Families and beginners want a small radio-controlled quadcopter that can be flown in a living room or a calm garden straight from the box. We need a toy quadcopter with propeller guards, sold as a set with its own two-stick hand controller.

The pilot is a child or a first-time flyer, so the aircraft will meet walls and furniture and will fall to the floor many times. The blades must not strike a flat wall that it drifts into. A broken propeller or guard must be changeable at home with a small screwdriver. The flight battery must come out by hand, so that a charged spare can go in. Motors must not burn out when a rotor is held fast. The pilot must be able to tell nose from tail in the air.

The controller has to suit small hands and run on AA cells from any shop. Its cell compartment must open only with a tool, and the fastener must stay with its cover.

| Need | Target or limit |
|---|---|
| Sets a year | 50,000 |
| Aircraft over all, guards fitted | at most 330 x 330 x 60 mm |
| Aircraft mass, ready to fly | at most 130 g |
| Hover on one charge | 0.11 h |
| Flight supply | 3.7 V nominal |
| Power at the motors in hover | 12 W |
| Full-throttle lift, full battery | at least 1.4 times the weight |
| Blades from a flat wall, level approach from any side | at least 10 mm |
| Fall onto a wooden floor | 1 m, then flies again |
| Control range, outdoors | 40 m |
| Controller over all | at most 170 x 125 x 65 mm |
| Controller mass with cells | at most 180 g |
| Controller cells | IEC LR6, up to 14.5 x 50.5 mm |

The designer's answer:

**What the brief asks of the airframe**

I design for 100 g, a weight of 0.98 N. Two cases size the structure: hover, at 0.25 N per rotor, and a hard landing on one foot, which I take as ten times the weight, 9.8 N. The 1 m fall brings about 1 J (0.1 kg x 9.81 x 1 m). To stop it, 9.8 N would need 100 mm of give, which the feet don't have, so the fall loads the arms harder than either case. Their stress in it has to be worked out, and the fall must be proved by test.

**Getting hover out of 12 W**

1. *Large, slow rotors.* Four 114 mm propellers sweep 0.041 m². Ideal hover power is 0.98^1.5 / √(2 x 1.2 x 0.041) = 3.1 W. Propellers of half that diameter need twice as much, 6.2 W. My rotors take an estimated 3.5 mN m at 4,570 rpm, or 6.7 W at four shafts. Each lifts an estimated 46 g at 5,770 rpm, so at 4,570 rpm the four lift 4 x 46 x (4,570 / 5,770)² = 115 g, which leaves room for a craft heavier than planned. Small ones of equal efficiency would take about 13 W, which breaks the limit before any motor loss.

2. *One spur stage.* A 7 x 20 mm coreless motor gives 0.7 mN m continuously, a fifth of what the rotor needs, so direct drive is out. A 9-tooth pinion on a 57-tooth wheel, module 0.3, gives 6.33:1.

| Per motor | Needed, before gear loss | Available |
|---|---|---|
| Hover | 3.5 / 6.33 = 0.55 mN m | 0.7 continuous |
| Full throttle | 5.6 / 6.33 = 0.88 mN m | 1.4 at the current limit |

In hover each motor takes about 1.1 A at 2.6 V (1.78 V back-EMF plus 1.1 A x 0.75 ohm). Four take 11.5 W.

3. *Motor in the foot.* A motor standing above the gear would reach more than 20 mm above the frame's seam, into the blades. Hung below with its pinion upward, it fills the landing foot, which is needed anyway. Windows in the foot let air past it.

4. *Rotor shaft in two bronze bushes.* A 2.4 mm steel shaft runs in 2.5 mm bores, with the wheel between the bushes. The wheel's hub carries the lift to the upper flange, with 0.4 mm of end play. The propeller slips on, and an M1.6 screw crosses hub and shaft, so a screwdriver alone changes it. A press fit would have to be prised off. With the propeller off, one more screw frees the guard.

**Arms that survive a landing**

5. *Arms moulded into both frame halves.* Separate arms would put a joint at the body, 61 mm inboard of the foot's middle: 9.8 N x 61 mm = 600 N mm. I place the joint beside the pod, where the lever is 17 mm and the moment 165 N mm. There the pod cover's tongue laps under the arm, its post stands in an eye, and one screw passes through to the upper frame. Both skins then carry the bending.

6. *ABS shells,* 1.0 mm thick above and 1.15 mm on the belly and the canopy. A lip of the lower half stands inside the upper wall and locates the rims.

**Keeping blades off the wall**

7. *An arc on three spokes.* A full ring round each rotor would add roughly 7 g in all (4 x 314 mm more of 2.8 mm polypropylene rod). A 60 mm arc, centred 11 mm outboard of the shaft and reaching 57 degrees each way, meets a flat wall first from any side: by 12 mm square to the craft and 15 mm along an arm. The spokes pass under the blades. Polypropylene bends where ABS would crack.

**A battery that a child can change**

8. *450 mAh pouch in the belly.* An estimated 3.7 A for 0.11 h takes 0.41 Ah. The bay lies under the flight board, behind a hinged door with a moulded latch that frees at about 5 N. A built-in cell would ground the craft while it charges. To fly from the box, the set also needs a USB charging lead, which isn't in the model yet.

9. *The battery plug is the main switch.* Its socket hangs on a 40 mm pigtail, is plugged outside the bay, and the pair is stowed behind the cell. It is rated 9 A, 15 A peak, against 7.1 A at full throttle and 10 A for half a second.

10. *Electronics.* One board carries the radio, gyro, controller and a switch for each motor. Its firmware, which is still to be written, must trim each motor to 2.5 A, and cut all four when a driven one gives no back-EMF for 0.2 s. A clear nose lamp and a red tail lamp show heading from below. From above they are hidden, and telling nose from tail stays open there: the front guards must take a second colour.

**A controller on shop cells**

11. *Two AA cells in series.* They give 3.0 V, and a step-up converter on the board makes 3.3 V for the electronics. Four cells would need only a regulator, but would bring the controller to about 220 g, 40 g over its limit. Conical springs press each cell with about 8 N. The contact plates bear on ribs of the bay, so their solder joints carry no cell load.

12. *Bought stick modules and 13 mm switches* stand on one board. The keys lie loose in their windows, so small errors in the board's position do not jam them. The cell cover opens only with a screwdriver, and its necked screw stays in its ear when undone.

**How 50,000 sets are made**

- Shells, covers, guards, propellers, gears and keys: injection moulded. The shapes are drafted, and openings shut off between the mould halves. The lower frame, door, pod cover and propellers need slides.
- Acetal wheel against PA6 pinion: unlike plastics wear less on each other.
- Rotor shaft: drawn wire, cut, chamfered and knurled, then cross-tapped and blackened.
- Cell contacts: stamped steel, nickel plated.
- Both circuit boards: etched FR4 with soldered parts.
- Bought: motors, bushes, screws, hinge pin, battery, plugs, lamps, switches, stick modules and cell springs.

**Wires and order of assembly**

1. Screw the canopy to the upper frame and press in the upper bushes.
2. Press wheels on shafts and pinions on motors. Load each pod cover with bush, motor and shaft.
3. Fit lamps and flight board in the lower frame.
4. Stand the pods in a nest and set the frame's eyes on their posts. Motor leads climb a duct in each foot and press into two slots in the arm; none crosses a moving joint.
5. Plug in, lower the top over the shafts, and drive 16 screws from below.
6. Add guards, propellers, battery and door.
7. Screw down the controller's board, push in and solder the contacts, drop the keys into the upturned top shell, and close it. Then fit the knobs, the cells and their cover.

For service, the top comes off with those 16 screws. One motor then lifts out with its leads while the other three stay wired.

**Check against the brief**

| Target | Verdict |
|---|---|
| 50,000 a year | met: moulded, stamped and bought pieces |
| 330 x 330 x 60 mm | met: 294 x 294 x 52 mm |
| 130 g | not shown: 100 g planned; the pieces add up nearer 110 g before wires, chips and the cages that the blades need, and the hover figures hold up to 115 g; to be weighed |
| 0.11 h hover | not shown: 0.45 Ah / 3.7 A = 0.12 h, but only from a pack run empty, and 0.11 h takes 90% of it; the charge it gives at 3.7 A is to be tested |
| 3.7 V | met: one lithium-polymer cell |
| 12 W | open: 11.5 W is an estimate, and its margin of 4% is too thin to rely on; to be tested |
| Lift 1.4 | met by estimate: 4 x 46 g / 115 g = 1.6; to be tested |
| Blades 10 mm from a wall | met: about 12 mm at the least |
| 1 m fall | open: the arms' stress has to be worked out, then to be tested |
| Motors safe with a held rotor | to be tested, once the firmware is written |
| 40 m range | to be tested |
| Controller 170 x 125 x 65 mm | met: 150 x 110 x 59 mm, with a knob at its highest |
| Controller 180 g | not sure yet: shells, cover and bare board 95 g + cells 46 g + other pieces 29 g = 170 g, which leaves 10 g for chips, solder and wires; to be weighed |
| LR6 cells | met: 14.5 mm cells lie at 15.1 mm pitch, and 50.5 mm ones leave the springs 4.3 mm of the 54.8 mm between plates |
| Small hands | to be tried with children |

Trade-offs that I accept:

- Lift falls to about 1.3 times the weight on a half-used battery with warm motors.
- Hover leaves little continuous torque in hand, and the motors sit in plastic wells. Their temperature needs a test.
- The cross screw leaves only 0.4 mm of steel on each side of its hole in the shaft.
- A hard blow on a propeller's hub can shift the wheel on its shaft by 0.3 mm.
- With a stick pushed fully into a corner, the opposite corner of its gate opens by about 3 mm.

**Open blades**

The guards leave the blades open above, below and toward the body, where a child's fingers or face can meet them. Each guard must become a cage that a child's finger cannot reach through, with a top that unscrews for a change of propeller. A plain ring's 7 g alone would bring the pieces to about 117 g, past the 115 g that the hover figures allow, and at the brief's 130 g hover would take 11.5 x (130 / 115)^1.5 = 13.8 W. Rotors a fifth larger, geared to suit, must bring that back under 12 W, and mass, size, lift, power and flight time have to be worked out again.

The model that follows still has the open guards, with the 114 mm rotors and their present gears. They hold up its release, because they can hurt a child.

design.py (build123d, millimetres) builds the pieces and their assembly, and ends with product, the parts list, where each made piece names the folder of its shop programs. Its other words: bodies: what moves as one, the first standing still; joins: how the copies of a body hold; joints: a tree, each at 0 in the pose drawn; after: joints that move first; holds_by: the pair that keeps a setting, or hand, or load; lifted: off the floor for this move; couples: gears, screws, belts and cables; cables: drawn only; order: each copy with the way it comes from, and how far; show: about six seconds of the product at work; beside: lies by the product; in_place: wound, tied or threaded where it sits; limbs: a latch, tab or flap that bends as part of its piece; yearly: how many are made in a year; spec: the ratings, loads, sizes and flows of such a product; drives: what moves each axis; balances: it walks, flies, swims or balances. Part 1 of 3:

FILE: design.py
"""Toy quadcopter with geared three-blade rotors and arc guards, and its gamepad transmitter."""

import math
from bisect import bisect
from functools import cache
from itertools import accumulate

from build123d import *


# ---------------------------------------------------------------- aircraft: layout
# The nose points to -x. Heights count from the seam between the upper and the lower frame.
SEAM = 25  # the seam above the floor
ROTOR = 78  # each rotor from the middle, in x and in y
REACH = ROTOR * math.sqrt(2)
CORNERS = [45, 135, 225, 315]  # direction of each arm
HANDS = [-1, 1, -1, 1]  # 1 turns anticlockwise, seen from above
BLADE_ANGLES = [159, 3, 109, -13]
WALL, CURVED_WALL = 1.0, 1.15  # the second on the belly and the canopy
REVEAL = 0.1  # between rims, so that the screw posts seat first
LIP, LIP_TOP = (1.35, 2.25), 0.8  # the lower frame's lip stands inside the upper frame's wall: its two faces from the outline
DRAFT, SHUT_OFF = 1.0, 3  # the second where the mould's halves slide on each other

# Body: x, half width, height, depth below the seam, fullness
BODY_ROWS = [(-49, 19.5, 17.2, 11, 2.4), (-12, 20.3, 17.5, 11.5, 2.4), (8, 19.5, 15.8, 11.5, 2.5), (26, 16.3, 14.2, 11, 2.7), (54, 13.2, 13, 10, 2.8)]
NOSE, TAIL = 24, 14  # length of the round ends
# Arm: distance along the diagonal, its two edges, height, depth, fullness
ARM_ROWS = [(14.5, -11, 12, 7.2, 6, 2.6), (25, -10.5, 11.2, 7.2, 6, 2.6), (35, -8, 10.7, 7, 5.5, 2.6), (45, -5.5, 10, 6.4, 5, 2.5),
            (55, -4.5, 8.3, 5.4, 4.5, 2.5), (66, -5, 5.8, 4.8, 4, 2.5), (77, -6, 4.4, 4.8, 4, 2.5), (86, -5.4, 5.2, 4.8, 4, 2.5), (94, -5.4, 5.4, 4.8, 4, 2.5)]
ARM_VENTS = [(48.5, 3.2), (54.5, 2.7)]
ARM_VENT = (7, 1.2, 65)  # length, width, slant
FIN = [(28, -4), (28, -12.5), (44, -8), (44.5, -3)]  # behind each rear arm
FIN_HEIGHT = 2.2
ARM_SCREWS = [(38, 1.5), (82, 0)]  # the outer one is the pod cover's third
LEAD_RIBS, LEAD_RIB, LEAD_GRIP = [(45, 5.2), (66, 0.6)], 1, 1.3  # the motor's two leads are pressed into a slot in each

# Canopy: it stands a little proud of the frame, on a deck that dips at the nose and climbs to the tail
DECK = 7.5
DECK_LINE = [(-65, 2.5), (-44, 2.5), (-31, DECK), (33, DECK), (39, 10), (41.5, 16), (42, 22)]
CANOPY_PROUD, CANOPY_GAP = 0.3, 0.2
CANOPY_SCREWS = [(-27.3, 0), (29.3, 0)]  # reached through the open ends of the battery bay
DECK_WINDOWS = [(-13, 17, 28), (13, 21, 25)]  # x, length, width
STRUT = (-1, 3, 15.3)  # under the canopy's crown: x, diameter, top

# Pod: x points outward from the rotor's axis
POD_OUTLINE = [(13, 0), (11.3, 6.4), (6.4, 11.3), (0, 12.9), (-7, 12.1), (-14, 9.7), (-20, 6.8), (-25, 3.6), (-27, 0)]
POD_CROWN = [(5.5, 0), (4.9, 2.6), (2.9, 4.7), (0, 5.5), (-2.5, 5), (-4.5, 3.9), (-6, 2.6), (-7, 1.3), (-7.3, 0)]
POD_FLOOR = [(6, 0), (5.3, 3), (3, 5.4), (0, 6.2), (-4, 6.2), (-8, 5.6), (-12, 4.4), (-15.5, 2.3), (-16.5, 0)]
POD_HEIGHT, POD_DEPTH = 8.6, 7
POD_SLOPES = (8, 80)  # where its side begins and ends on a quarter ellipse
POD_VENTS = [(-15.5, 5.5), (-12.5, 7)]  # x, length
POD_VENT_WIDTH = 1.2
POD_JOINT = -23  # where the pod cover meets the lower frame
POD_COLLAR = (3.5, 5.8, 5.5)  # the step at which the dome begins: length, half width, height
# The cover's tongue laps under the arm, and its post stands in the arm's eye: so the lower skin carries a landing from pod to pod
TONGUE_WIDTH, TONGUE_Z, TONGUE_ROOT, TONGUE_POST, TONGUE_POST_D, EYE_PLAY = 7.4, (-4.2, -1.8), -18.5, 1.6, 5.7, 0.1
POD_SCREWS = [(-9.3, 8.2), (-9.3, -8.2)]
TOWER_D, TOWER_TOP = 6.4, 12
# Foot: height, inner and outer end, half width
FOOT_ROWS = [(-2.8, -21.6, -3.2, 5.8), (-9, -21.3, -3.8, 5.6), (-15, -20.9, -4.5, 5.3), (-20, -20.2, -5, 5), (-23, -19.2, -5.2, 4.8), (-SEAM, -17.8, -5.3, 4.7)]
FOOT_WINDOWS = [[(-19, -9), (-15, -9), (-15, -18), (-18.2, -18)], [(-12.4, -10), (-7.6, -10), (-7.8, -18), (-12.2, -18)]]
DUCT_ROWS = [(-1, -20.5, -14.4, 3.6), (-15, -19.5, -14.7, 2.9), (-23, -18, -14.9, 1.9)]  # for the motor's leads
LEAD_SLOT = 2.4  # from the motor's well to the duct and open at the top, so that the motor lifts out with its leads
LEAD_ROOM, LEAD_ROOM_D, LEAD_EXIT = 2.5, 5, 1.2  # under the end cap, from whose face the leads come

# Tapping screws 1.7 x 6 in the aircraft and 2.3 x 8 in the transmitter
SCREW_D, SCREW_LENGTH = 1.7, 6
PILOT, CLEARANCE, HEAD_ROOM, BOSS_D, POST_D = 1.35, 2.0, 3.7, 3.5, 5.5
ARM_POST_D, ROOT_PILOT_END, BOARD_PILOT_END = 6, 5.6, -7.4  # these pilots are cored to the wall
SPIGOT, SPIGOT_PLAY, FRAME_SPIGOT, FRAME_PLAY = 1.0, 0.15, 1.5, 0.3
SCREW_SEAT = -FRAME_SPIGOT - WALL
PILOT_END = SCREW_SEAT + SCREW_LENGTH + 0.5

# Rotor drive
MODULE, PINION_TEETH, GEAR_TEETH, SHIFT, BACKLASH = 0.3, 9, 57, 0.25, 0.06
RATIO = GEAR_TEETH / PINION_TEETH
CENTRES = MODULE * (PINION_TEETH + GEAR_TEETH) / 2 + 0.05
MOTOR_D, MOTOR_LENGTH, MOTOR_SHAFT, MOTOR_SHAFT_LENGTH = 7, 20, 1, 4.6  # coreless motor 720
MOTOR_KNURL_D, MOTOR_KNURL, PINION_BORE = 1.08, (0.8, 3.6), 0.99
MOTOR_TOP, MOTOR_PLAY = -1.5, 0.3  # the motor stands on a ledge in its well, under two ribs of the upper frame
MOTOR_FLOOR = MOTOR_TOP - MOTOR_LENGTH
WELL_D, WELL_TOP, WELL_VENT_D = 7.5, MOTOR_TOP - 0.1, 2.4
CRUSH_RIBS, CRUSH_RIB_D, CRUSH = [35, 145, 215, 325], 1.2, 0.09  # they centre the motor
KEEPER_X, KEEPER_Y = (-CENTRES - 0.7, -CENTRES + 0.4), (2.5, 5)
PRESS = 0.05
PINION_Z, PINION_WIDTH = -1, 3.3
GEAR_Z, GEAR_WIDTH, GEAR_RIM, GEAR_WEB, GEAR_HUB_D, GEAR_SPOKES = -0.5, 2, 7, 1, 4.4, 6
GEAR_GATE = (4.8, 1.3)  # radius and diameter of the gate's pad; two more balance it
BUSH_BORE, BUSH_D, BUSH_LENGTH, BUSH_FLANGE_D, BUSH_FLANGE = 2.5, 4, 3, 5, 0.6
END_PLAY = 0.4
LOWER_BUSH = GEAR_Z - END_PLAY / 2  # thrust faces
UPPER_BUSH = POD_HEIGHT - WALL - BUSH_FLANGE
SHAFT_D, GEAR_KNURL_D, GEAR_KNURL = 2.4, 2.6, (0.7, 5.7)  # drawn wire, with one raised knurl
SHAFT_BOTTOM, SHAFT_TOP, SHAFT_STOP = -5.1, 22.8, 0.5  # a blow on the hub sets the shaft on the cover's floor before the hub meets the tower
PROP_SCREW_D, PROP_SCREW_LENGTH, PROP_SCREW_Z, PROP_SCREW_SEAT, PROP_PLAY = 1.6, 5, 18.8, 2.3, 0.1  # the hub slips on, and a screw crosses hub and shaft

# Propeller
HUB_PROFILE = [(2.8, 13), (3.45, 21.5), (3.45, 24.8), (2.9, 26)]
HUB_RECESS_D, HUB_SEAT = 4.2, 24
BLADES, BLADE_TIP = 3, 57
BLADE_PLAN = [(1.5, 2.5, 0), (9, 4.3, 10), (BLADE_TIP, 3.8, 5.5), (BLADE_TIP, -5.2, 0.8), (18.5, -11.4, 7), (1.5, -2.4, 0)]  # radius, chordwise, corner
BLADE_ROWS = [(-2, 24.8, 0.3, 1.5), (19, 24.3, 0.22, 1.15), (40, 23.4, 0.13, 0.95), (62, 22.4, 0.08, 0.85)]  # radius, height and slope at the leading edge, thickness
BLADE_LEAD, BLADE_CAMBER = 4, 0.02  # the chord stands at 20 degrees at three quarters of the radius
BLADE_EDGE = 0.75  # the least thickness that fills

# Guard: an arc about a point outboard of the shaft, on three spokes
GUARD_CENTRE, GUARD_R, GUARD_Z, GUARD_HALF_ANGLE = 11, 60, 25, 57
GUARD_ROD, GUARD_ROD_END, HOOK_R, HOOK_ANGLE, HOOK_BALL = 3.2, 2.2, 3.2, 85, 2.9
SPOKE_ANGLE, SPOKE_ROOT, SPOKE_END = 34.5, 2.8, 2.0
COLLAR_D, COLLAR_HEIGHT = 10, 3.1
SADDLE_R, SADDLE_ANGLE, SADDLE_THICK = 12.5, 48, 1.6  # the web between the spokes' roots
COLLAR_MID = POD_HEIGHT + COLLAR_HEIGHT / 2
SPOKE_LINE = [(0, COLLAR_MID, 0), (5, COLLAR_MID, 14), (19, 7, 40), (51.8, 7, 12), (56.7, GUARD_Z, 2.2), (75, GUARD_Z, 0)]  # from the arc's centre, height, bend
GUARD_SCREW, GUARD_LUG_D, GUARD_SEAT = 8, 6, POD_HEIGHT + 1.2

# Belly
CELL = (42, 20.5, 8.2)  # lithium-polymer pouch 802040, with its protection board folded on its end
CELL_X, BAY_ENDS, BAY_WIDTH, BELLY = -1.5, (-31.6, 40), 21.2, -14.4
CELL_ROOM, CELL_STOP, CELL_STOP_Y, CELL_LEAD_IN = 43, 1.5, 6, (0.5, 2)  # between the stops; their thickness, inner edge and chamfer
CELL_RIBS, CELL_PAD, CELL_GAP = 0.2, (24, 12, 1), 0.7  # a foam pad fills the gap over the pouch, and gives as that swells
BAY_TOP = BELLY + WALL + CELL_RIBS + CELL[2] + CELL_GAP
BAY_ROOF = [CELL_X + side * (CELL_ROOM / 2 + CELL_STOP + 0.1) for side in (-1, 1)]  # from the front to the rear cell stop
DOOR_PLAY, DOOR_CROWN, KNUCKLE_R, KNUCKLE_WIDTH = 0.2, 0.8, 1.8, 3
HINGE, HINGE_PIN, HINGE_KNURL, HINGE_HOLE = (BAY_ENDS[1] - 2.8, BELLY + KNUCKLE_R), (1.5, 24), (1.6, 1.5), 1.52
DOOR_SWING = 110
LATCH_WIDTH, LATCH_LEG, LATCH_GAP, LATCH_TOP, LATCH_BARB, LATCH_SWING = 10, 1.7, 2.2, -1.8, 0.8, 8  # both legs bend: it frees at about 5 N and 1.1% of strain
LATCH_TAB, LATCH_GUARD = 1.2, 1.6  # two lugs ahead of the tab stand lower than it, and keep an edge off it
LATCH_GUARD_X, LATCH_GUARD_Y = (BAY_ENDS[0] - WALL - 0.4, BAY_ENDS[0]), (6, 8.8)
CATCH, CATCH_PLAY = BELLY + 1.4, 0.25
LAMPS, LAMP_Z, LAMP_D = [-37.5, 46], -4.2, 3

# Flight board and its plugs
BOARD_ENDS, BOARD_WIDTH, BOARD_THICK, BOARD_Z, BOARD_CORNER = (-23, 26), 32, 1.0, -1, (4, 5)
BOARD_SCREWS, BOARD_RESTS = [(-7, 13.3), (8, -13.3)], [(-7, -13.3), (8, 13.3)]
PLUG_PITCH, SOCKET_DEPTH, SOCKET_HEIGHT, SOCKET_PINS, PLUG_OUT = 2, 7.6, 4.8, 6.25, 2  # side entry; pins behind the mouth
MOTOR_SOCKET_X = 18.5
ANTENNA = (-1.4, -7.7)
LEAD_D, LEAD_BEND = 0.7, 2.15
# The battery's socket hangs on a pigtail of 40 mm, so that it is plugged outside the bay. The pair is stowed on the door, behind the cell.
POWER_LEAD_D, PIGTAIL_X, PIGTAIL_PITCH, PIGTAIL_BEAD = 1.3, 19.5, 2.4, (4, 6, 2)  # 22 AWG; a bead of glue takes the pull at the board
POWER_BEND = 4
INLINE_SOCKET, INLINE_GRIP, INLINE_DEPTH = (8.5, 6, 3.8), 5, 4.8
STOW_X, STOW_ANGLE, STOW_SEAT = 30, 125, 2

# ---------------------------------------------------------------- transmitter: layout
# x to the right, y away from the pilot, heights from the seam between its shells.
TX_PLACE, TX_TURN = (-250, -6), -25  # where it lies beside the aircraft
TX_WALL, TX_FLOOR = 1.6, -27.2
TX_SKIRT, TX_LIP, TX_LIP_TOP = 0.95, (1.1, 2), 1.1  # the top shell's skirt laps over a lip of the bottom shell
# Right half of the outline: x, y, and how far the top and the bottom shell round in there
TX_OUTLINE = [(0, -25, 5, 3), (10, -25, 5, 3), (19, -25.6, 5, 3), (28, -28.3, 5.2, 3.5), (37, -34.6, 5.5, 5), (46, -44.4, 5.5, 6), (55, -52, 5.5, 6), (63.5, -54.5, 5.3, 5.8),
              (70.5, -51, 5.3, 5.8), (74.3, -43, 5.6, 6), (74.7, -32, 7, 7.5), (72.3, -15, 8.5, 9), (68.3, 5, 7, 9), (64.8, 21, 4.8, 8), (61, 34, 4.2, 7), (56, 43.3, 4.4, 6.5),
              (50, 49.6, 5, 6), (42, 53.6, 5.5, 5.5), (34, 54.5, 5.5, 4.5), (26, 52, 5.5, 3.5), (18, 48.7, 5.2, 3), (9, 47.2, 5, 3), (0, 47, 5, 3)]
CROWN_Y, CROWN_TOP, CROWN_R = 12, 17, 330
HOLLOW_TOP, HOLLOW_R = -16.5, 375  # the underside arches between the grips
PANEL, PANEL_STEP = [(0, 10.5, 10), (25, 35, 30), (36, 44, 0), (36, 60, 0)], 0.6  # right half of the raised V
STICK_X, STICK_Y, STICK_Z, STICK_SWING, THROTTLE_BACK = 43.5, 28.5, 3, 25, 20
BEZEL, BEZEL_TOP, GATE, GATE_CORNER = (26.5, 31), 15.3, 20, 5
GATE_RIM = (0.9, 0.5)  # the bead round each gate: width, height
DOME_R, DOME_WALL, DOME_PLAY, DOME_ANGLE, STEM_D, STEM_SEAT, STEM_TOP = 14, 1, 0.6, 78, 5.4, 19.2, 22
LEVER_D, LEVER_FLATS, LEVER_TOP, LEVER_GRIP = 4, 3, 13, 5.5
POT, POT_PITCH, POT_HOLE, FRAME_LEGS, LEG_HOLE = 8.75, 2.5, 1, (6.3, 5), 1.4  # a stick's potentiometers and its frame's four legs, from its pivot
KNOB_D, KNOB_Z, KNOB_RECESS_D, KNOB_DIMPLES = (16.4, 12.6), (21.6, 28), 4.8, 12
PAD_X, PAD_CROSS, PAD_ARM, PAD_Z = 23.2, (30.5, 27.5), 11.5, (12.8, 17.3)
KEY_WIDTH, KEY_POINT, KEY_RIM, KEY_Z, KEY_PLAY = 7.8, 1.5, 1.9, (11.1, 18.3), 0.25
KEY_STEM_D, KEY_STROKE, KEY_WALL, KEY_RIB = 3.5, 0.3, 1.1, (6.2, 1)  # each key lies loose in its window, and stands on its switch by two crossed ribs
FLANGE, FLANGE_GAP = 1, 0.5  # keys and power button are captive under the shell, which never presses them
POWER_Y, POWER_D, POWER_TOP, POWER_SEAT, POWER_PLAY = 27, 14, 19.6, 13.7, 0.4
POWER_STEM, POWER_GRIP, POWER_STROKE = 3, 2.5, 1.5  # the square stem of its switch
TX_LAMP_D, TX_LAMP_TOP, TX_LAMP_PLAY = 3.8, 17.6, 0.3
BULGE, BULGE_Y, BULGE_LENGTH, BULGE_FLANGE = (17.3, 5.2), 43, 12, 1.2  # half axes of its neck

# Inside the transmitter
TX_SCREW_D, TX_SCREW_LENGTH, TX_PILOT, TX_CLEARANCE, TX_HEAD_ROOM, TX_BOSS_D, TX_POST_D = 2.3, 8, 1.85, 2.6, 5, 4.8, 7.6
TX_SCREW_SEAT = -SPIGOT - TX_WALL
SHELL_SCREWS = [(s * x, y) for x, y in ((57, -32), (35, 46.5)) for s in (1, -1)]
TX_BOARD_TOP, TX_BOARD_THICK, SWITCH_HEIGHT = STICK_Z - 7, 1.6, 13
TX_BOARD_Z = TX_BOARD_TOP - TX_BOARD_THICK
TX_BOARD = [(56, -20), (56, 31), (48, 41)]  # right half
TX_BOARD_SCREWS = [(s * x, y) for x, y in ((46, 10), (45, -14)) for s in (1, -1)]
TX_BOARD_RESTS = [(13.7, 0), (-13.7, 0), (0, 18)]  # on the roof of the cells' bay
STICK_PILLAR = (8, 1)  # two crossed ribs carry the board under each stick
TX_ANTENNA = (-14, 35)
AA_D, AA_LENGTH, AA_PITCH = 14.3, 50.3, 15.1  # IEC LR6
AA_Y, AA_BAY, AA_ROOF = 10.5, (15.2, 28.3), -10.9
AA_NUB = 1.2
AA_XS = [AA_PITCH * (k - 0.5) for k in range(2)]
COVER_THICK, COVER_LAP, COVER_TAB, COVER_EAR_X, COVER_EAR_D = 1.5, 1, (10, 1.5), 20.1, 7.4
# The cover's screw is necked. It is driven once through a lip, and then stays; undone, its thread draws back into the ear.
CAPTIVE_LENGTH, CAPTIVE_THREAD, CAPTIVE_NECK_D = 12, 5.5, 1.6
EAR_SEAT, EAR_LIP, EAR_LIP_D = 2, 1, 1.9
COVER_EAR = EAR_SEAT + EAR_LIP + CAPTIVE_THREAD + 0.3
# Each contact is a plate that lies on two ribs of the bay, so that its solder carries no load; those at the cells' flat ends carry a spring.
CONTACT_THICK, CONTACT_WIDTH, CONTACT_TAIL, CONTACT_TAIL_OUT, CONTACT_RADIUS = 0.3, 10, 2.4, 0.8, 0.6
CONTACT_SLOT, ROOF_SLOT = [(CONTACT_TAIL + 0.8, width) for width in (0.7, 1)]  # for its tail, in the board and in the bay's roof
CONTACT_BACK, CONTACT_BELOW, CONTACT_BEND, CONTACT_TIP = 27.7, 4.6, 15, 1.2  # its back from the bay's middle, its flat below the cell's axis, and its lead-in
CONTACT_RIBS, CONTACT_FENCE, BAY_RIB = 2.8, (5.8, 0.8), 1.1  # the fences beside it keep a reversed cell off it: their middle and their height over the ribs
SPRING_D, SPRING_WIRE, SPRING_FREE = (9, 5), 0.6, 10  # 1.5 N/mm: 8 N on the cell as drawn, and 6.6 N on the shortest LR6
SPRING_FITTED = 2 * (CONTACT_BACK - CONTACT_THICK) - AA_LENGTH


# ---------------------------------------------------------------- shapes that several pieces use
def polar(r, angle):
    return r * math.cos(math.radians(angle)), r * math.sin(math.radians(angle))


def pin(d, start, end, draft=DRAFT, mode=Mode.ADD):
    """A pin or hole along z: d across at start, and narrower by its draft toward end."""
    small = d / 2 - abs(end - start) * math.tan(math.radians(draft))
    on_end = (Align.CENTER, Align.CENTER, Align.MIN)
    with Locations((0, 0, min(start, end))):
        if draft == 0:
            Cylinder(d / 2, abs(end - start), align=on_end, mode=mode)
        else:
            Cone(*((d / 2, small) if start < end else (small, d / 2)), abs(end - start), align=on_end, mode=mode)


def lead_in(d, mouth, way, size=0.3):
    """The chamfer at the mouth of a hole that runs up (way 1) or down (way -1)."""
    pin(d + 2 * size + 0.2, mouth - way * 0.1, mouth + way * (size + 0.1), 45, Mode.SUBTRACT)


def block(xs, ys, start, end, draft=DRAFT, radius=0, mode=Mode.ADD):
    """A rib, box or pocket along z: xs and ys are its edges at start, and it narrows by its draft toward end."""
    faces = []
    for z, less in ((start, 0), (end, abs(end - start) * math.tan(math.radians(draft)))):
        with BuildSketch(mode=Mode.PRIVATE) as plan:
            sizes = abs(xs[1] - xs[0]) - 2 * less, abs(ys[1] - ys[0]) - 2 * less
            RectangleRounded(*sizes, max(radius - less, 0.1)) if radius else Rectangle(*sizes)
        faces.append(plan.sketch_local.face().outer_wire().moved(Location((sum(xs) / 2, sum(ys) / 2, z))))
    add(Solid.make_loft(faces, ruled=True), mode=mode)


def crossed_ribs(sizes, tip, root, mode=Mode.ADD):
    """Two ribs across each other; sizes are the length and thickness of each at its tip."""
    long, thin = [(-size / 2, size / 2) for size in sizes]
    for xs, ys in ((long, thin), (thin, long)):
        block(xs, ys, tip, root, -DRAFT / 2, mode=mode)


def outline(corners):
    """A flat face from corners (x, y) or (x, y, radius)."""
    with BuildSketch(mode=Mode.PRIVATE) as plan:
        points = [c[:2] for c in corners]
        turn = sum(a[0] * b[1] - a[1] * b[0] for a, b in zip(points, points[1:] + points[:1]))
        Polygon(*(points if turn > 0 else points[::-1]), align=None)
        for x, y, radius in (c for c in corners if len(c) > 2 and c[2]):
            fillet(plan.vertices().sort_by_distance((x, y, 0))[0], radius)
    return plan.sketch_local.face()


def across(corners, width):
    """A side view (x, z) drawn out along y, to both sides."""
    return Solid.extrude(Plane.XZ.offset(-width / 2) * outline(corners), (0, -width, 0))


def turned(profile):
    """A solid of revolution about z, from corners (radius, z)."""
    return Solid.revolve(Plane.XZ * outline(profile), 360, Axis.Z)


def arch(x, y0, y1, base, top, n):
    """A section across x from the edges y0 and y1 at base to its crown at top; n: 2 an ellipse, 3 full. Its sides lean in for draft."""
    y, half, high = (y0 + y1) / 2, (y1 - y0) / 2, top - base
    lean = min(0.04 * abs(high), 0.6 * half)
    turns = [k * math.pi / 400 for k in range(401)]
    rise = [abs(math.sin(t)) ** (2 / n) if 0 < k < 400 else 0 for k, t in enumerate(turns)]
    fine = [Vector(x, y + (half - lean * r) * math.copysign(abs(math.cos(t)) ** (2 / n), math.cos(t)), base + high * r) for t, r in zip(turns, rise)]
    run = [0, *accumulate((b - a).length for a, b in zip(fine, fine[1:]))]
    spots = [(bisect(run, s := run[-1] * k / 12) - 1, s) for k in range(1, 12)]
    points = [fine[0], *(fine[i] + (fine[i + 1] - fine[i]) * ((s - run[i]) / (run[i + 1] - run[i])) for i, s in spots), fine[-1]]
    ways = [Vector(0, -lean, way * high).normalized() * (run[-1] / 12) for way in (1, -1)]
    return Wire([Edge.make_spline(points, ways, parameters=list(range(13)), scale=False), Edge.make_line(points[-1], points[0])])


def even(rows, count):
    """Rows at even steps, on curves that pass through the given ones without overshooting them."""
    steps = [math.hypot(b[0] - a[0], max(abs(v - u) for u, v in zip(a[1:4], b[1:4]))) for a, b in zip(rows, rows[1:])]
    rates = [[(v - u) / h for u, v in zip(a, b)] for a, b, h in zip(rows, rows[1:], steps)]
    slopes = [rates[0], *([2 * p * q / (p + q) if p * q > 0 else 0 for p, q in zip(a, b)] for a, b in zip(rates, rates[1:])), rates[-1]]
    out = []
    for i in range(count):
        s, k = i * sum(steps) / (count - 1), 0
        while k < len(steps) - 1 and s > steps[k]:
            s, k = s - steps[k], k + 1
        t, h = s / steps[k], steps[k]
        out.append([(1 + 2 * t) * (1 - t) ** 2 * a + t * (1 - t) ** 2 * h * p + t * t * (3 - 2 * t) * b + t * t * (t - 1) * h * q
                    for a, b, p, q in zip(rows[k], rows[k + 1], slopes[k], slopes[k + 1])])
    return out


def half_body(rows, side, wall, base, count, ends=None):
    """A smooth solid along x through rows (x, y0, y1, height, fullness), above (side 1) or below (side -1) base, less wall all round."""
    rows = [(x, y0 + wall, y1 - wall, high - wall, n) for x, y0, y1, high, n in rows]
    if ends:
        def dome(row, way, length):
            x, y0, y1, high, n = row
            return [(x + way * (wall + (length - wall) * (1 - math.sqrt(1 - f * f))), y0 * f, y1 * f, high * f, n)
                    for f in (0.12, 0.2, 0.3, 0.4, 0.5, 0.6, 0.7, 0.8, 0.87, 0.93, 0.97, 0.99, 1)]
        rows = dome(rows[0], 1, ends[0]) + rows[1:-1] + dome(rows[-1], -1, ends[1])[::-1]
    return Solid.make_loft([arch(x, y0, y1, base, side * high, n) for x, y0, y1, high, n in even(rows, count)])


def whole(half):
    """Both sides of an outline that is symmetric about x."""
    return [Vector(x, -y) for x, y in half[:0:-1]] + [Vector(x, y) for x, y in half[:-1]]


def inset(points, by):
    """An anticlockwise outline moved inward, by one distance or by one for each point."""
    by = by if isinstance(by, list) else [by] * len(points)
    ways = [((p - a).normalized() + (b - p).normalized()).normalized() for a, p, b in zip(points[-1:] + points, points, points[1:] + points[:1])]
    return [p + Vector(-w.Y, w.X) * d for p, w, d in zip(points, ways, by)]


def stack(levels, faces=1):
    """A smooth solid through level outlines (z, points), which have the same number of points; its side is laid in so many faces."""
    first = levels[0][1]
    run = [0, *accumulate((b - a).length for a, b in zip(first, first[1:] + first[:1]))]

    def ring(z, points):
        spots, step = [Vector(p.X, p.Y, z) for p in points], len(points) // faces
        if faces == 1:
            return Wire([Edge.make_spline(spots, periodic=True, parameters=run)])
        ways = [((p - a).normalized() + (b - p).normalized()).normalized() for a, p, b in zip(spots[-1:] + spots, spots, spots[1:] + spots[:1])]
        return Wire([Edge.make_spline((spots * 2)[k : k + step + 1], [ways[k], ways[(k + step) % len(spots)]], parameters=run[k : k + step + 1], scale=False)
                     for k in range(0, len(spots), step)])
    return Solid.make_loft([ring(*level) for level in levels])


def oval(x0, x1, half_width):
    """Points round a full oval."""
    full = lambda v: math.copysign(abs(v) ** 0.85, v)
    return [Vector((x0 + x1) / 2 + (x1 - x0) / 2 * full(c), half_width * full(s)) for c, s in (polar(1, 22.5 * k) for k in range(-8, 8))]


def toothed(teeth, shift):
    """The face of an involute spur gear of 20 degrees, with a tooth on +x."""
    pitch = MODULE * teeth / 2
    base, root, tip = pitch * math.cos(math.radians(20)), pitch - MODULE * (1.25 - shift), pitch + MODULE * (1 + shift)
    involute = lambda r: math.degrees(math.tan(a := math.acos(min(base / r, 1))) - a)
    thick = MODULE * (math.pi / 2 + 2 * shift * math.tan(math.radians(20))) - BACKLASH / 2
    half = lambda r: math.degrees(thick / 2 / pitch) + involute(pitch) - involute(r)
    radii, edges = (root, (root + 2 * tip) / 3 - 0.1, tip), []
    for k in range(teeth):
        at = 360 * k / teeth
        up, down = [polar(r, at - half(r)) for r in radii], [polar(r, at + half(r)) for r in radii[::-1]]
        edges += [Edge.make_three_point_arc(*up), Edge.make_line(up[-1], down[0]), Edge.make_three_point_arc(*down),
                  Edge.make_line(down[-1], polar(root, at + 360 / teeth - half(root)))]
    return Face(Wire(edges))


# ---------------------------------------------------------------- aircraft: skin
PODS = [Location((*polar(REACH, a), 0), (0, 0, a)) for a in CORNERS]
ARM_SIDES = [1, -1, 1, -1]  # neighbouring arms are mirror images


def on_arm(k, along, beside):
    """A place on arm k, from its distance along the diagonal and beside it."""
    return tuple(Vector(along, ARM_SIDES[k] * beside).rotate(Axis.Z, CORNERS[k]))[:2]


ROOT_SCREWS, LAP_SCREWS = [[on_arm(k, *at) for k in range(4)] for at in ARM_SCREWS]
LAP_X = ARM_SCREWS[1][0] - REACH
COVER_SCREWS = [on_arm(k, REACH + x, y) for k in range(4) for x, y in POD_SCREWS]


def rim(side, wall):
    """Where a skin begins; a room reaches past the rim."""
    return -side * wall if wall > 0 else -REVEAL * (side < 0)


@cache
def body_skin(side, wall=0):
    rows = [(x, -half, half, high if side > 0 else deep, n) for x, half, high, deep, n in BODY_ROWS]
    return half_body(rows, side, wall, rim(side, wall), 36, (NOSE, TAIL))


@cache
def arm_skins(side, wall=0):
    rows = [(x, y0, y1, high if side > 0 else deep, n) for x, y0, y1, high, deep, n in ARM_ROWS]
    arm = half_body(rows, side, wall, rim(side, wall), 17)
    return [(arm if hand > 0 else arm.mirror(Plane.XZ)).rotate(Axis.Z, a) for a, hand in zip(CORNERS, ARM_SIDES)]


@cache
def pod_skin(side, wall=0):
    """The dome (side 1) or the bowl (side -1) of a pod."""
    edge, crown = inset(whole(POD_OUTLINE), wall * 1.05), inset(whole(POD_CROWN if side > 0 else POD_FLOOR), wall * 0.2)
    base, top = rim(side, wall) / (4 if wall else 1), side * ((POD_HEIGHT if side > 0 else POD_DEPTH) - wall)
    curve = [polar(1, POD_SLOPES[0] + (POD_SLOPES[1] - POD_SLOPES[0]) * k / 9) for k in range(10)]
    shares = [[(v - a) / (b - a) for v, a, b in zip(p, curve[0], curve[-1])] for p in curve]
    return stack([(base + (top - base) * up, [a + (b - a) * way for a, b in zip(edge, crown)]) for way, up in shares])


def above_deck(lift):
    """The canopy's side of the deck line, which is moved by lift."""
    line = [Vector(p) for p in DECK_LINE]
    normals = [Vector(a.Y - b.Y, b.X - a.X).normalized() for a, b in zip(line, line[1:])]
    mitres = [(a + b) / (1 + a.dot(b)) for a, b in zip(normals[:1] + normals, normals + normals[-1:])]
    moved = [(p.X + m.X * lift, p.Y + m.Y * lift) for p, m in zip(line, mitres)]
    bends = [0, 10, 10, 6, 3, 0, 0]
    return across([(*p, r) for p, r in zip(moved, bends)] + [(moved[-1][0], 45), (moved[0][0], 45)], 70)


def upper_skin(wall=0):
    with BuildPart(mode=Mode.PRIVATE) as skin:
        add(body_skin(1, wall))
        add(above_deck(-wall), mode=Mode.SUBTRACT)
        for arm, pod in zip(arm_skins(1, wall), PODS):
            add(arm)
            add(pod_skin(1, wall).moved(pod))
    return skin.part


def lower_skin(wall=0):
    with BuildPart(mode=Mode.PRIVATE) as skin:
        add(body_skin(-1, wall))
        for arm in arm_skins(-1, wall):
            add(arm)
    return skin.part


def seam_plan(*levels):
    """A solid on the outline of body and arms at the seam, through levels (z, how far it lies inside)."""
    rims = [[skin.faces().sort_by(Axis.Z)[0].outer_wire().moved(Pos(0, 0, z - rim(1, by))) for skin in (body_skin(1, by), *arm_skins(1, by))] for z, by in levels]
    with BuildPart(mode=Mode.PRIVATE) as plan:
        for wires in zip(*rims):
            add(Solid.make_loft(wires, ruled=True))
    return plan.part


def screw_socket(play, top=0):
    """From below: the room for a screw's head, its hole, and the socket for the spigot of the boss above."""
    pin(HEAD_ROOM, SCREW_SEAT, -9, -DRAFT, Mode.SUBTRACT)
    pin(CLEARANCE, SCREW_SEAT, 0, 0, Mode.SUBTRACT)
    pin(BOSS_D + play, -FRAME_SPIGOT, top, 0, Mode.SUBTRACT)


def tongue(more, start, end, draft=0, mode=Mode.ADD):
    """The outline of a pod cover's tongue, wider by more."""
    half = TONGUE_WIDTH / 2 + more
    block((LAP_X - half, TONGUE_ROOT), (-half, half), start, end, draft, half - 0.8, mode)


# ---------------------------------------------------------------- aircraft: frame
def make_upper_frame():
    """Deck, tail, the tops of the four arms and the pod domes."""
    with BuildPart() as room:
        add(upper_skin(WALL))
        with Locations(*ROOT_SCREWS, *LAP_SCREWS, *COVER_SCREWS):
            pin(BOSS_D, 0, 8, -DRAFT, Mode.SUBTRACT)
        with Locations(*PODS):
            for x, y in POD_SCREWS:  # webs tie these bosses to the wall
                block((x - 0.6, x + 0.6), (y, y * 1.5), -2, 8, -DRAFT, mode=Mode.SUBTRACT)
            for side in (1, -1):  # ribs over the motor
                block(KEEPER_X, (side * KEEPER_Y[0], side * POD_SCREWS[0][1]), 0, POD_HEIGHT, -DRAFT / 2, mode=Mode.SUBTRACT)
            with Locations((GUARD_SCREW, 0)):
                pin(BOSS_D, GUARD_SEAT - SCREW_LENGTH - 1.5, POD_HEIGHT, -DRAFT, Mode.SUBTRACT)
    with BuildPart() as frame:
        add(upper_skin())
        for k in (0, 3):
            extrude(outline([on_arm(k, *p) for p in FIN]), FIN_HEIGHT, dir=(0, 0, 1))
        with Locations(*PODS):
            length, half, high = POD_COLLAR
            add(Solid.extrude(Face(arch(POD_JOINT, -half, half, 0, high, ARM_ROWS[-1][-1])), (length, 0, 0)))
            pin(TOWER_D, POD_HEIGHT - 0.5, TOWER_TOP)
            with Locations((GUARD_SCREW, 0)):
                pin(BOSS_D + 1.2, 4.5, POD_HEIGHT, 3)
        add(room.part, mode=Mode.SUBTRACT)
        with Locations(*ROOT_SCREWS, *LAP_SCREWS, *COVER_SCREWS):
            add(turned([(0, -FRAME_SPIGOT), (BOSS_D / 2 - 0.3, -FRAME_SPIGOT), (BOSS_D / 2, 0.3 - FRAME_SPIGOT), (BOSS_D / 2, 0), (0, 0)]))
        for places, end in ((ROOT_SCREWS, ROOT_PILOT_END), (LAP_SCREWS + COVER_SCREWS, PILOT_END)):
            with Locations(*places):
                pin(PILOT + 0.05, -FRAME_SPIGOT, end, 0.6, Mode.SUBTRACT)
        with Locations(*PODS):
            for side in (1, -1):
                block(KEEPER_X, [side * y for y in KEEPER_Y], 0, MOTOR_TOP + MOTOR_PLAY, DRAFT / 2)
            pin(BUSH_D - PRESS, UPPER_BUSH, UPPER_BUSH + BUSH_LENGTH + 0.4, 0, Mode.SUBTRACT)
            lead_in(BUSH_D - PRESS, UPPER_BUSH + BUSH_FLANGE, 1, 0.2)
            pin(BUSH_BORE + 0.6, UPPER_BUSH, TOWER_TOP, 0, Mode.SUBTRACT)
            with Locations((GUARD_SCREW, 0)):
                pin(PILOT + 0.05, POD_HEIGHT, GUARD_SEAT - SCREW_LENGTH - 0.5, 0.6, Mode.SUBTRACT)
        with BuildSketch(Plane.XY.offset(1)):
            for k, a in enumerate(CORNERS):
                with Locations(*[on_arm(k, *at) for at in ARM_VENTS]):
                    SlotOverall(*ARM_VENT[:2], rotation=a + ARM_SIDES[k] * ARM_VENT[2])
                for x, length in POD_VENTS:
                    with Locations(on_arm(k, REACH + x, 0)):
                        SlotOverall(length, POD_VENT_WIDTH, rotation=a + 90)
            for x, length, width in DECK_WINDOWS:
                with Locations((x, 0)):
                    RectangleRounded(length, width, 4)
        extrude(amount=POD_HEIGHT, mode=Mode.SUBTRACT)
        with Locations(*CANOPY_SCREWS):
            pin(POST_D, DECK - 0.3, DECK + SPIGOT)
            pin(BOSS_D + SPIGOT_PLAY + 0.1, DECK, DECK + SPIGOT, 0, Mode.SUBTRACT)
            pin(CLEARANCE, DECK - WALL, DECK, 0, Mode.SUBTRACT)
        with Locations((STRUT[0], 0)):
            pin(STRUT[1], DECK, STRUT[2], -DRAFT / 2)
    return frame.part


def bay(more, start, end, draft, mode=Mode.ADD):
    """The battery bay's outline, wider by more."""
    block((BAY_ENDS[0] - more, BAY_ENDS[1] + more), (-BAY_WIDTH / 2 - more, BAY_WIDTH / 2 + more), start, end, draft, 1 + more, mode)


def catch_window(mode):
    """Over the ledge that the door's latch hooks on."""
    block((BAY_ENDS[0] - WALL - 0.7, BAY_ENDS[0] + 0.6), (-LATCH_WIDTH / 2 - 0.5, LATCH_WIDTH / 2 + 0.5), CATCH, 0, -SHUT_OFF, mode=mode)


def make_lower_frame():
    """Belly with the battery bay, and the undersides of the arms."""
    with BuildPart() as room:
        add(lower_skin(CURVED_WALL))
        add(seam_plan((BELLY, LIP[1] + 0.2), (2, LIP[1])), mode=Mode.INTERSECT)
        bay(WALL + 0.35, BELLY, BAY_TOP + CURVED_WALL, DRAFT, Mode.SUBTRACT)
        with Locations(*ROOT_SCREWS):
            pin(ARM_POST_D, -REVEAL, -8, -DRAFT / 2, Mode.SUBTRACT)
        with Locations(*PODS):  # the floor of each eye
            block((LAP_X - TONGUE_WIDTH / 2 - CURVED_WALL, POD_JOINT + 2), (-10, 10), -REVEAL, -8, 0, mode=Mode.SUBTRACT)
        for along, beside in LEAD_RIBS:
            with Locations(*[Location(on_arm(k, along, beside), a) for k, a in enumerate(CORNERS)]):
                for side in (1, -1):
                    block((-LEAD_RIB / 2, LEAD_RIB / 2), (side * LEAD_GRIP / 2, side * 12), LIP_TOP, -8, -DRAFT / 2, mode=Mode.SUBTRACT)
        with Locations(*BOARD_SCREWS):
            pin(BOSS_D + 0.3, BOARD_Z, BELLY, -DRAFT / 2, Mode.SUBTRACT)
        for x, y in BOARD_RESTS:
            block((x - 0.75, x + 0.75), (y * 0.82, y * 1.08), BOARD_Z, BELLY, -DRAFT / 2, mode=Mode.SUBTRACT)
        with Locations(*[(x, 0) for x in LAMPS]):
            pin(LAMP_D + 2 * CURVED_WALL, LAMP_Z - 1, BELLY, -DRAFT, Mode.SUBTRACT)
    with BuildPart() as frame:
        add(lower_skin())
        add(seam_plan((-0.5, LIP[0]), (LIP_TOP, LIP[0])))
        bay(WALL + 0.4, BELLY, -4, -DRAFT)
        add(room.part, mode=Mode.SUBTRACT)
        with Locations(*PODS):  # each arm ends in an eye over the tongue of its pod cover
            block((POD_JOINT - 2 * REVEAL, 0), (-10, 10), -10, 2, 0, mode=Mode.SUBTRACT)
            tongue(2 * REVEAL, TONGUE_Z[1], -8, -DRAFT, Mode.SUBTRACT)
        with Locations(*LAP_SCREWS):
            pin(TONGUE_POST_D + EYE_PLAY, TONGUE_Z[1], 2, 0, Mode.SUBTRACT)
            lead_in(TONGUE_POST_D + EYE_PLAY, TONGUE_Z[1], 1)
        bay(0, BELLY, BAY_TOP, DRAFT, Mode.SUBTRACT)
        for ends in ((BAY_ENDS[0] + 0.3, BAY_ROOF[0]), (BAY_ROOF[1], BAY_ENDS[1] - 0.3)):  # open for the latch and for the pigtail
            block(ends, (-BAY_WIDTH / 2 + 0.5, BAY_WIDTH / 2 - 0.5), BAY_TOP - 0.1, BAY_TOP + 2, 0, 1, Mode.SUBTRACT)
        block((BAY_ROOF[0] - 1, BAY_ROOF[0] + LATCH_BARB), (-LATCH_WIDTH / 2, LATCH_WIDTH / 2), BAY_TOP - 0.1, BAY_TOP + 2, 0, mode=Mode.SUBTRACT)
        seat, lean, span = BELLY + WALL, 0.08, BAY_WIDTH / 2 + 0.4 - CELL_STOP_Y
        with Locations(*[Location((CELL_X, side * (CELL_STOP_Y + span / 2), 0), (0, 0, turn)) for side in (1, -1) for turn in (0, 180)]):  # stops for the cell's ends, and seats for the door
            face, back = CELL_ROOM / 2, CELL_ROOM / 2 + CELL_STOP
            add(across([(face, BAY_TOP + 0.2), (face + lean, seat + CELL_LEAD_IN[1]), (face + CELL_LEAD_IN[0], seat), (back - lean, seat), (back, BAY_TOP + 0.2)], span))
        catch_window(Mode.SUBTRACT)
        for side in (1, -1):
            block(LATCH_GUARD_X, [side * y for y in LATCH_GUARD_Y], BELLY, BELLY - LATCH_GUARD)
        with Locations(Location((HINGE[0], 0, HINGE[1]), (90, 0, 0))):
            Cylinder(HINGE_HOLE / 2, BAY_WIDTH + 4, mode=Mode.SUBTRACT)
        with Locations(*ROOT_SCREWS):
            screw_socket(FRAME_PLAY)
        with Locations(*BOARD_SCREWS):
            pin(PILOT + 0.05, BOARD_Z, BOARD_PILOT_END, 0.6, Mode.SUBTRACT)
        with Locations(*[(x, 0) for x in LAMPS]):
            pin(LAMP_D + 0.1, LAMP_Z, BELLY, 0, Mode.SUBTRACT)
    return frame.part


def make_canopy():
    with BuildPart() as room:
        add(body_skin(1, CURVED_WALL - CANOPY_PROUD))
        with Locations(*CANOPY_SCREWS):
            pin(BOSS_D, DECK, 20, -DRAFT / 2, Mode.SUBTRACT)
    with BuildPart() as canopy:
        add(body_skin(1, -CANOPY_PROUD))
        add(room.part, mode=Mode.SUBTRACT)
        add(above_deck(CANOPY_GAP), mode=Mode.INTERSECT)
        with Locations(*CANOPY_SCREWS):
            pin(BOSS_D, DECK + 1, DECK, 0)
            pin(PILOT, DECK, DECK - WALL + SCREW_LENGTH + 0.8, 0, Mode.SUBTRACT)
    return canopy.part


LATCH_X = BAY_ENDS[0] + 0.9  # the outer face of the latch's free leg
LATCH_PIVOT = (LATCH_X + LATCH_LEG / 2, LATCH_TOP - LATCH_LEG - LATCH_GAP / 2)


def latch_wide(corners):
    """A side view drawn out to the latch's width, which narrows upward by its draft."""
    with BuildPart(mode=Mode.PRIVATE) as strip:
        add(across(corners, LATCH_WIDTH + 1))
        block((BAY_ENDS[0] - 5, 0), (-LATCH_WIDTH / 2, LATCH_WIDTH / 2), BELLY - 2, 0, SHUT_OFF, mode=Mode.INTERSECT)
    return strip.part


def make_battery_door():
    """A ribbed door with two knuckles and a U-shaped latch"""
    half, inner = BAY_WIDTH / 2 - DOOR_PLAY, LATCH_X + LATCH_LEG + LATCH_GAP
    bend, barb, lean = LATCH_PIVOT[1], CATCH + CATCH_PLAY, 0.12
    with BuildPart() as door:
        block((BAY_ENDS[0] + 2 * DOOR_PLAY, HINGE[0]), (-half, half), BELLY, BELLY + WALL, 0, 1)
        block((BAY_ENDS[0], inner + lean), (-LATCH_WIDTH / 2 - 1, LATCH_WIDTH / 2 + 1), BELLY, BELLY + WALL, 0, mode=Mode.SUBTRACT)
        add(latch_wide([(inner + lean, BELLY), (inner + LATCH_LEG + lean, BELLY), (inner + LATCH_LEG, LATCH_TOP, LATCH_LEG + LATCH_GAP / 2 - 0.05),
                        (LATCH_X, LATCH_TOP, LATCH_LEG + LATCH_GAP / 2 - 0.05), (LATCH_X - lean, barb + 3.4), (BAY_ENDS[0] - LATCH_BARB, barb + 0.6),
                        (BAY_ENDS[0] - LATCH_BARB, barb), (LATCH_X - 0.3, barb), (LATCH_X - 0.2, BELLY - LATCH_TAB), (LATCH_X + LATCH_LEG - 0.2, BELLY - LATCH_TAB),
                        (LATCH_X + LATCH_LEG, bend + LATCH_GAP / 2, LATCH_GAP / 2 - 0.05), (inner, bend + LATCH_GAP / 2, LATCH_GAP / 2 - 0.05)]))
        for y in (-4, 4):  # ribs under the cell
            block((CELL_X - 18, CELL_X + 18), (y - 0.5, y + 0.5), BELLY + WALL, BELLY + WALL + CELL_RIBS, 0)
        with Locations(Location((STOW_X, 0), STOW_ANGLE)):  # ribs under the stowed plug and socket
            for x in (-3.5, 3.5):
                block((x - 0.55, x + 0.55), (-INLINE_SOCKET[1] / 2, INLINE_SOCKET[1] / 2), BELLY + WALL, BELLY + WALL + STOW_SEAT)
        with Locations(*[Location((HINGE[0], side * (half - KNUCKLE_WIDTH / 2), HINGE[1]), (90, 0, 0)) for side in (1, -1)]):
            Cylinder(KNUCKLE_R, KNUCKLE_WIDTH)
        add(across([(BAY_ROOF[0] + 1, BELLY), (CELL_X, BELLY - DOOR_CROWN), (HINGE[0] - 8, BELLY - DOOR_CROWN), (HINGE[0] - 4, BELLY)], 2 * half))
        top = HINGE[1] + KNUCKLE_R
        with Locations(*[(0, side * (half - KNUCKLE_WIDTH / 2)) for side in (1, -1)]):  # webs lead the bending into the knuckles
            add(across([(BAY_ROOF[1] + 0.5, BELLY), (HINGE[0], BELLY), (HINGE[0], top), (HINGE[0] - 7, top), (BAY_ROOF[1] + 0.5, BELLY + WALL)], KNUCKLE_WIDTH))
        with Locations(Location((HINGE[0], 0, HINGE[1]), (90, 0, 0))):
            Cylinder(HINGE_PIN[0] / 2 + 0.1, BAY_WIDTH, mode=Mode.SUBTRACT)
    return door.part


def duct(more=0):
    return stack([(z, oval(x0 - more, x1 + more, half + more)) for z, x0, x1, half in DUCT_ROWS])


def lead_slot(more=0):
    """The room that joins the motor's well to the duct."""
    with BuildPart(mode=Mode.PRIVATE) as slot:
        block((DUCT_ROWS[-1][2] - 1.8, -CENTRES), (-LEAD_SLOT / 2 - more, LEAD_SLOT / 2 + more), WELL_TOP + 0.1, MOTOR_FLOOR - LEAD_ROOM - more, 0.6)
    return slot.part


def motor_well():
    """The motor's room, and under it the room for its leads, with a vent in its floor."""
    with BuildPart(mode=Mode.PRIVATE) as well:
        pin(WELL_D, WELL_TOP, MOTOR_FLOOR, 0.6)
        with Locations(*[polar((MOTOR_D - CRUSH + CRUSH_RIB_D) / 2, a) for a in CRUSH_RIBS]):
            pin(CRUSH_RIB_D, WELL_TOP, MOTOR_FLOOR, 0, Mode.SUBTRACT)
        pin(WELL_D + 0.4, WELL_TOP + 0.1, WELL_TOP - 0.9, 30)
        pin(LEAD_ROOM_D, MOTOR_FLOOR, MOTOR_FLOOR - LEAD_ROOM, 3)
        pin(WELL_VENT_D, -SEAM, MOTOR_FLOOR - LEAD_ROOM)
    return well.part


def foot_windows():
    return [across([(*p, 1) for p in window], 60) for window in FOOT_WINDOWS]

def make_pod_cover():
    """The pod's bowl with the lower bearing, the windowed foot that holds the motor, and the tongue that ties both to the arm."""
    with BuildPart() as room:
        add(pod_skin(-1, WALL))
        with Locations(*POD_SCREWS):
            pin(POST_D, 1, -POD_DEPTH, -DRAFT / 2, Mode.SUBTRACT)
        block((LAP_X, TONGUE_ROOT), (-12, 12), TONGUE_Z[1], -POD_DEPTH, -DRAFT, mode=Mode.SUBTRACT)  # the tongue's root fills the bowl's tip
        x, y = POD_SCREWS[0]
        block((x - 1.6, x + 1.6), (-y - 4, y + 4), WELL_TOP - 0.3, -POD_DEPTH, -DRAFT, mode=Mode.SUBTRACT)
        for side in (1, -1):
            block((x - 1.9, x + 1.9), (side * y, side * (y + 5)), 1, -POD_DEPTH, -DRAFT / 2, mode=Mode.SUBTRACT)
        with Locations((-CENTRES, 0)):
            pin(WELL_D + 2 * WALL, WELL_TOP, -POD_DEPTH, -DRAFT, Mode.SUBTRACT)
        pin(BUSH_D + 2 * WALL, LOWER_BUSH - BUSH_FLANGE, -POD_DEPTH, -DRAFT, Mode.SUBTRACT)
    with BuildPart() as cover:
        add(pod_skin(-1))
        add(stack([(z, oval(*sizes)) for z, *sizes in even(FOOT_ROWS, 10)]))
        add(room.part, mode=Mode.SUBTRACT)
        split(bisect_by=Plane.YZ.offset(POD_JOINT))
        tongue(0, TONGUE_Z[1], TONGUE_Z[0], DRAFT)
        with Locations((LAP_X, 0)):
            pin(TONGUE_POST_D, TONGUE_Z[1], TONGUE_POST, 0.6)
            screw_socket(2 * EYE_PLAY, TONGUE_POST)
        add(duct(), mode=Mode.SUBTRACT)
        with Locations((-CENTRES, 0)):
            add(motor_well(), mode=Mode.SUBTRACT)
        add(lead_slot(), mode=Mode.SUBTRACT)
        add(foot_windows(), mode=Mode.SUBTRACT)
        pin(BUSH_D - PRESS, LOWER_BUSH, LOWER_BUSH - BUSH_LENGTH - 0.3, 0, Mode.SUBTRACT)
        pin(BUSH_BORE + 0.6, LOWER_BUSH, SHAFT_BOTTOM - SHAFT_STOP, mode=Mode.SUBTRACT)
        lead_in(BUSH_D - PRESS, LOWER_BUSH - BUSH_FLANGE, -1, 0.2)
        with Locations(*POD_SCREWS):
            screw_socket(SPIGOT_PLAY)
    return cover.part


# ---------------------------------------------------------------- aircraft: rotors
def make_main_gear():
    """Spoked wheel; its hub runs between the flanges of the two bushes"""
    web = GEAR_Z + (GEAR_WIDTH - GEAR_WEB) / 2
    with BuildPart() as gear:
        extrude(Plane.XY.offset(GEAR_Z) * toothed(GEAR_TEETH, -SHIFT), GEAR_WIDTH, dir=(0, 0, 1))
        pin(2 * GEAR_RIM, GEAR_Z, web, 0, Mode.SUBTRACT)
        pin(2 * GEAR_RIM, GEAR_Z + GEAR_WIDTH, web + GEAR_WEB, 0, Mode.SUBTRACT)
        pin(GEAR_HUB_D + 0.2, GEAR_Z, web, 0)
        pin(GEAR_HUB_D + 0.2, web, UPPER_BUSH - END_PLAY / 2, DRAFT / 2)
        with PolarLocations(GEAR_GATE[0], GEAR_SPOKES, 180 / GEAR_SPOKES):
            pin(3.2, GEAR_Z, GEAR_Z + GEAR_WIDTH, 0, Mode.SUBTRACT)
        with PolarLocations(GEAR_GATE[0], 3):
            pin(GEAR_GATE[1], web, GEAR_Z, 0)
        pin(GEAR_KNURL_D - 0.1, GEAR_Z, UPPER_BUSH, 0, Mode.SUBTRACT)
        lead_in(GEAR_KNURL_D - 0.1, GEAR_Z, 1)
    return gear.part


def make_pinion():
    """Pressed on the knurl of the motor's shaft"""
    with BuildPart() as pinion:
        extrude(toothed(PINION_TEETH, SHIFT), PINION_WIDTH, dir=(0, 0, 1))
        pin(PINION_BORE, 0, PINION_WIDTH, 0, Mode.SUBTRACT)
        lead_in(PINION_BORE, 0, 1, 0.15)
    return pinion.part


def shaft_profile():
    """Plain wire with chamfered ends, and the knurl for the wheel between its journals."""
    r, crest = SHAFT_D / 2, GEAR_KNURL_D / 2
    return [(0, SHAFT_BOTTOM), (r - 0.3, SHAFT_BOTTOM), (r, SHAFT_BOTTOM + 0.3), (r, GEAR_KNURL[0] - 0.2), (crest, GEAR_KNURL[0]), (crest, GEAR_KNURL[1]),
            (r, GEAR_KNURL[1] + 0.2), (r, SHAFT_TOP - 0.3), (r - 0.3, SHAFT_TOP), (0, SHAFT_TOP)]


CROSS_SCREW = Location((0, 0, PROP_SCREW_Z), (0, -90, 0))  # its z points away from the first blade


def make_rotor_shaft():
    """Tapped across for the propeller's screw"""
    with BuildPart() as shaft:
        add(turned(shaft_profile()))
        with Locations(CROSS_SCREW):
            pin(PROP_SCREW_D, -SHAFT_D, SHAFT_D, 0, Mode.SUBTRACT)
    return shaft.part


def blade_sheet(middle_only=False):
    """The cambered, twisted sheet that a blade is cut from; or all that lies under its middle."""
    sections = []
    for r, high, slope, thick in BLADE_ROWS:
        back = [-4, 0, 4, 9, 14, 19]  # behind the leading edge
        mid = [high - slope * d - BLADE_CAMBER * d * d for d in back]
        half = [max(thick * share, BLADE_EDGE) * math.hypot(1, slope + 2 * BLADE_CAMBER * d) / 2 for d, share in zip(back, (0.4, 0.8, 1, 0.9, 0.7, 0.6))]
        line = lambda side: [(r, BLADE_LEAD - d, z + side * h) for d, z, h in zip(back, mid, half)]
        upper, lower = line(0 if middle_only else 1), [(x, y, 0) for x, y, z in line(0)] if middle_only else line(-1)
        sections.append(Wire([Edge.make_spline(upper, parameters=back), Edge.make_line(upper[-1], lower[-1]),
                              Edge.make_spline(lower[::-1], parameters=[-d for d in back[::-1]]), Edge.make_line(lower[0], upper[0])]))
    return Solid.make_loft(sections)


@cache
def make_propeller_ccw():
    with BuildPart() as blade:
        extrude(outline(BLADE_PLAN), 30, dir=(0, 0, 1))
        add(blade_sheet(), mode=Mode.INTERSECT)
    with BuildPart() as propeller:
        add(turned([(0, HUB_PROFILE[0][1]), *HUB_PROFILE[:-1], (*HUB_PROFILE[-1], 0.4), (0, HUB_PROFILE[-1][1])]))
        with PolarLocations(0, BLADES):
            add(blade.part)
        pin(HUB_RECESS_D, HUB_PROFILE[-1][1], HUB_SEAT, 3, Mode.SUBTRACT)
        pin(SHAFT_D - 0.6, HUB_SEAT, SHAFT_TOP, 0, Mode.SUBTRACT)
        pin(SHAFT_D + PROP_PLAY, HUB_PROFILE[0][1], SHAFT_TOP, 0, Mode.SUBTRACT)
        lead_in(SHAFT_D + PROP_PLAY, HUB_PROFILE[0][1], 1)
        with Locations(CROSS_SCREW):
            pin(PROP_SCREW_D + 0.2, -5, 5, 0, Mode.SUBTRACT)
            pin(HEAD_ROOM - 0.2, PROP_SCREW_SEAT, 5, -DRAFT, Mode.SUBTRACT)
    return propeller.part


def make_propeller_cw():
    with BuildPart() as propeller:
        add(make_propeller_ccw())
        mirror(about=Plane.XZ, mode=Mode.REPLACE)
    return propeller.part


def rod(path, stations, diameter):
    """A round rod along a path; diameter is a function of the share of its length."""
    return Solid.make_loft([Wire.make_circle(diameter(at) / 2, Plane(path @ at, (path % at).cross(Vector(0, 0, 1).cross(path % at)), path % at)) for at in stations])


def spoke_profile():
    """The face under the spokes' line, about the arc's centre."""
    return outline([*SPOKE_LINE, (SPOKE_LINE[-1][0], 0), (0, 0)])


def spoke(angle):
    """A spoke runs straight out from the shaft, and climbs to the arc."""
    line = Wire([e for e in spoke_profile().edges() if min(v.Y for v in e.vertices()) > 1])
    along, beside = polar(GUARD_CENTRE, angle)
    stations = sorted((p for p in (line @ (k / 90) for k in range(91)) if abs(beside) + 2 < p.X < GUARD_R - 0.7), key=lambda p: p.X)
    points = [(COLLAR_D / 2 - 1.2, COLLAR_MID), (COLLAR_D / 2 + 2.5, COLLAR_MID - 0.01)]
    points += [(along + math.sqrt(p.X**2 - beside**2), p.Y) for p in stations]
    points += [(along + math.sqrt(GUARD_R**2 - beside**2), GUARD_Z)]
    return rod(Edge.make_spline([(*polar(r, angle), z) for r, z in points]), [1 - (1 - k / 39) * (1 - k / 60) for k in range(40)],
               lambda at: SPOKE_ROOT + (SPOKE_END - SPOKE_ROOT) * at)


def on_arc(angle, radius=GUARD_R):
    return Vector(GUARD_CENTRE, 0, GUARD_Z) + Vector(polar(radius, angle))


def hook(side):
    """The start, middle and end of the hook at one end of the arc."""
    centre = on_arc(side * GUARD_HALF_ANGLE, GUARD_R - HOOK_R)
    return [centre + Vector(polar(HOOK_R, side * (GUARD_HALF_ANGLE + HOOK_ANGLE * k / 2))) for k in range(3)]
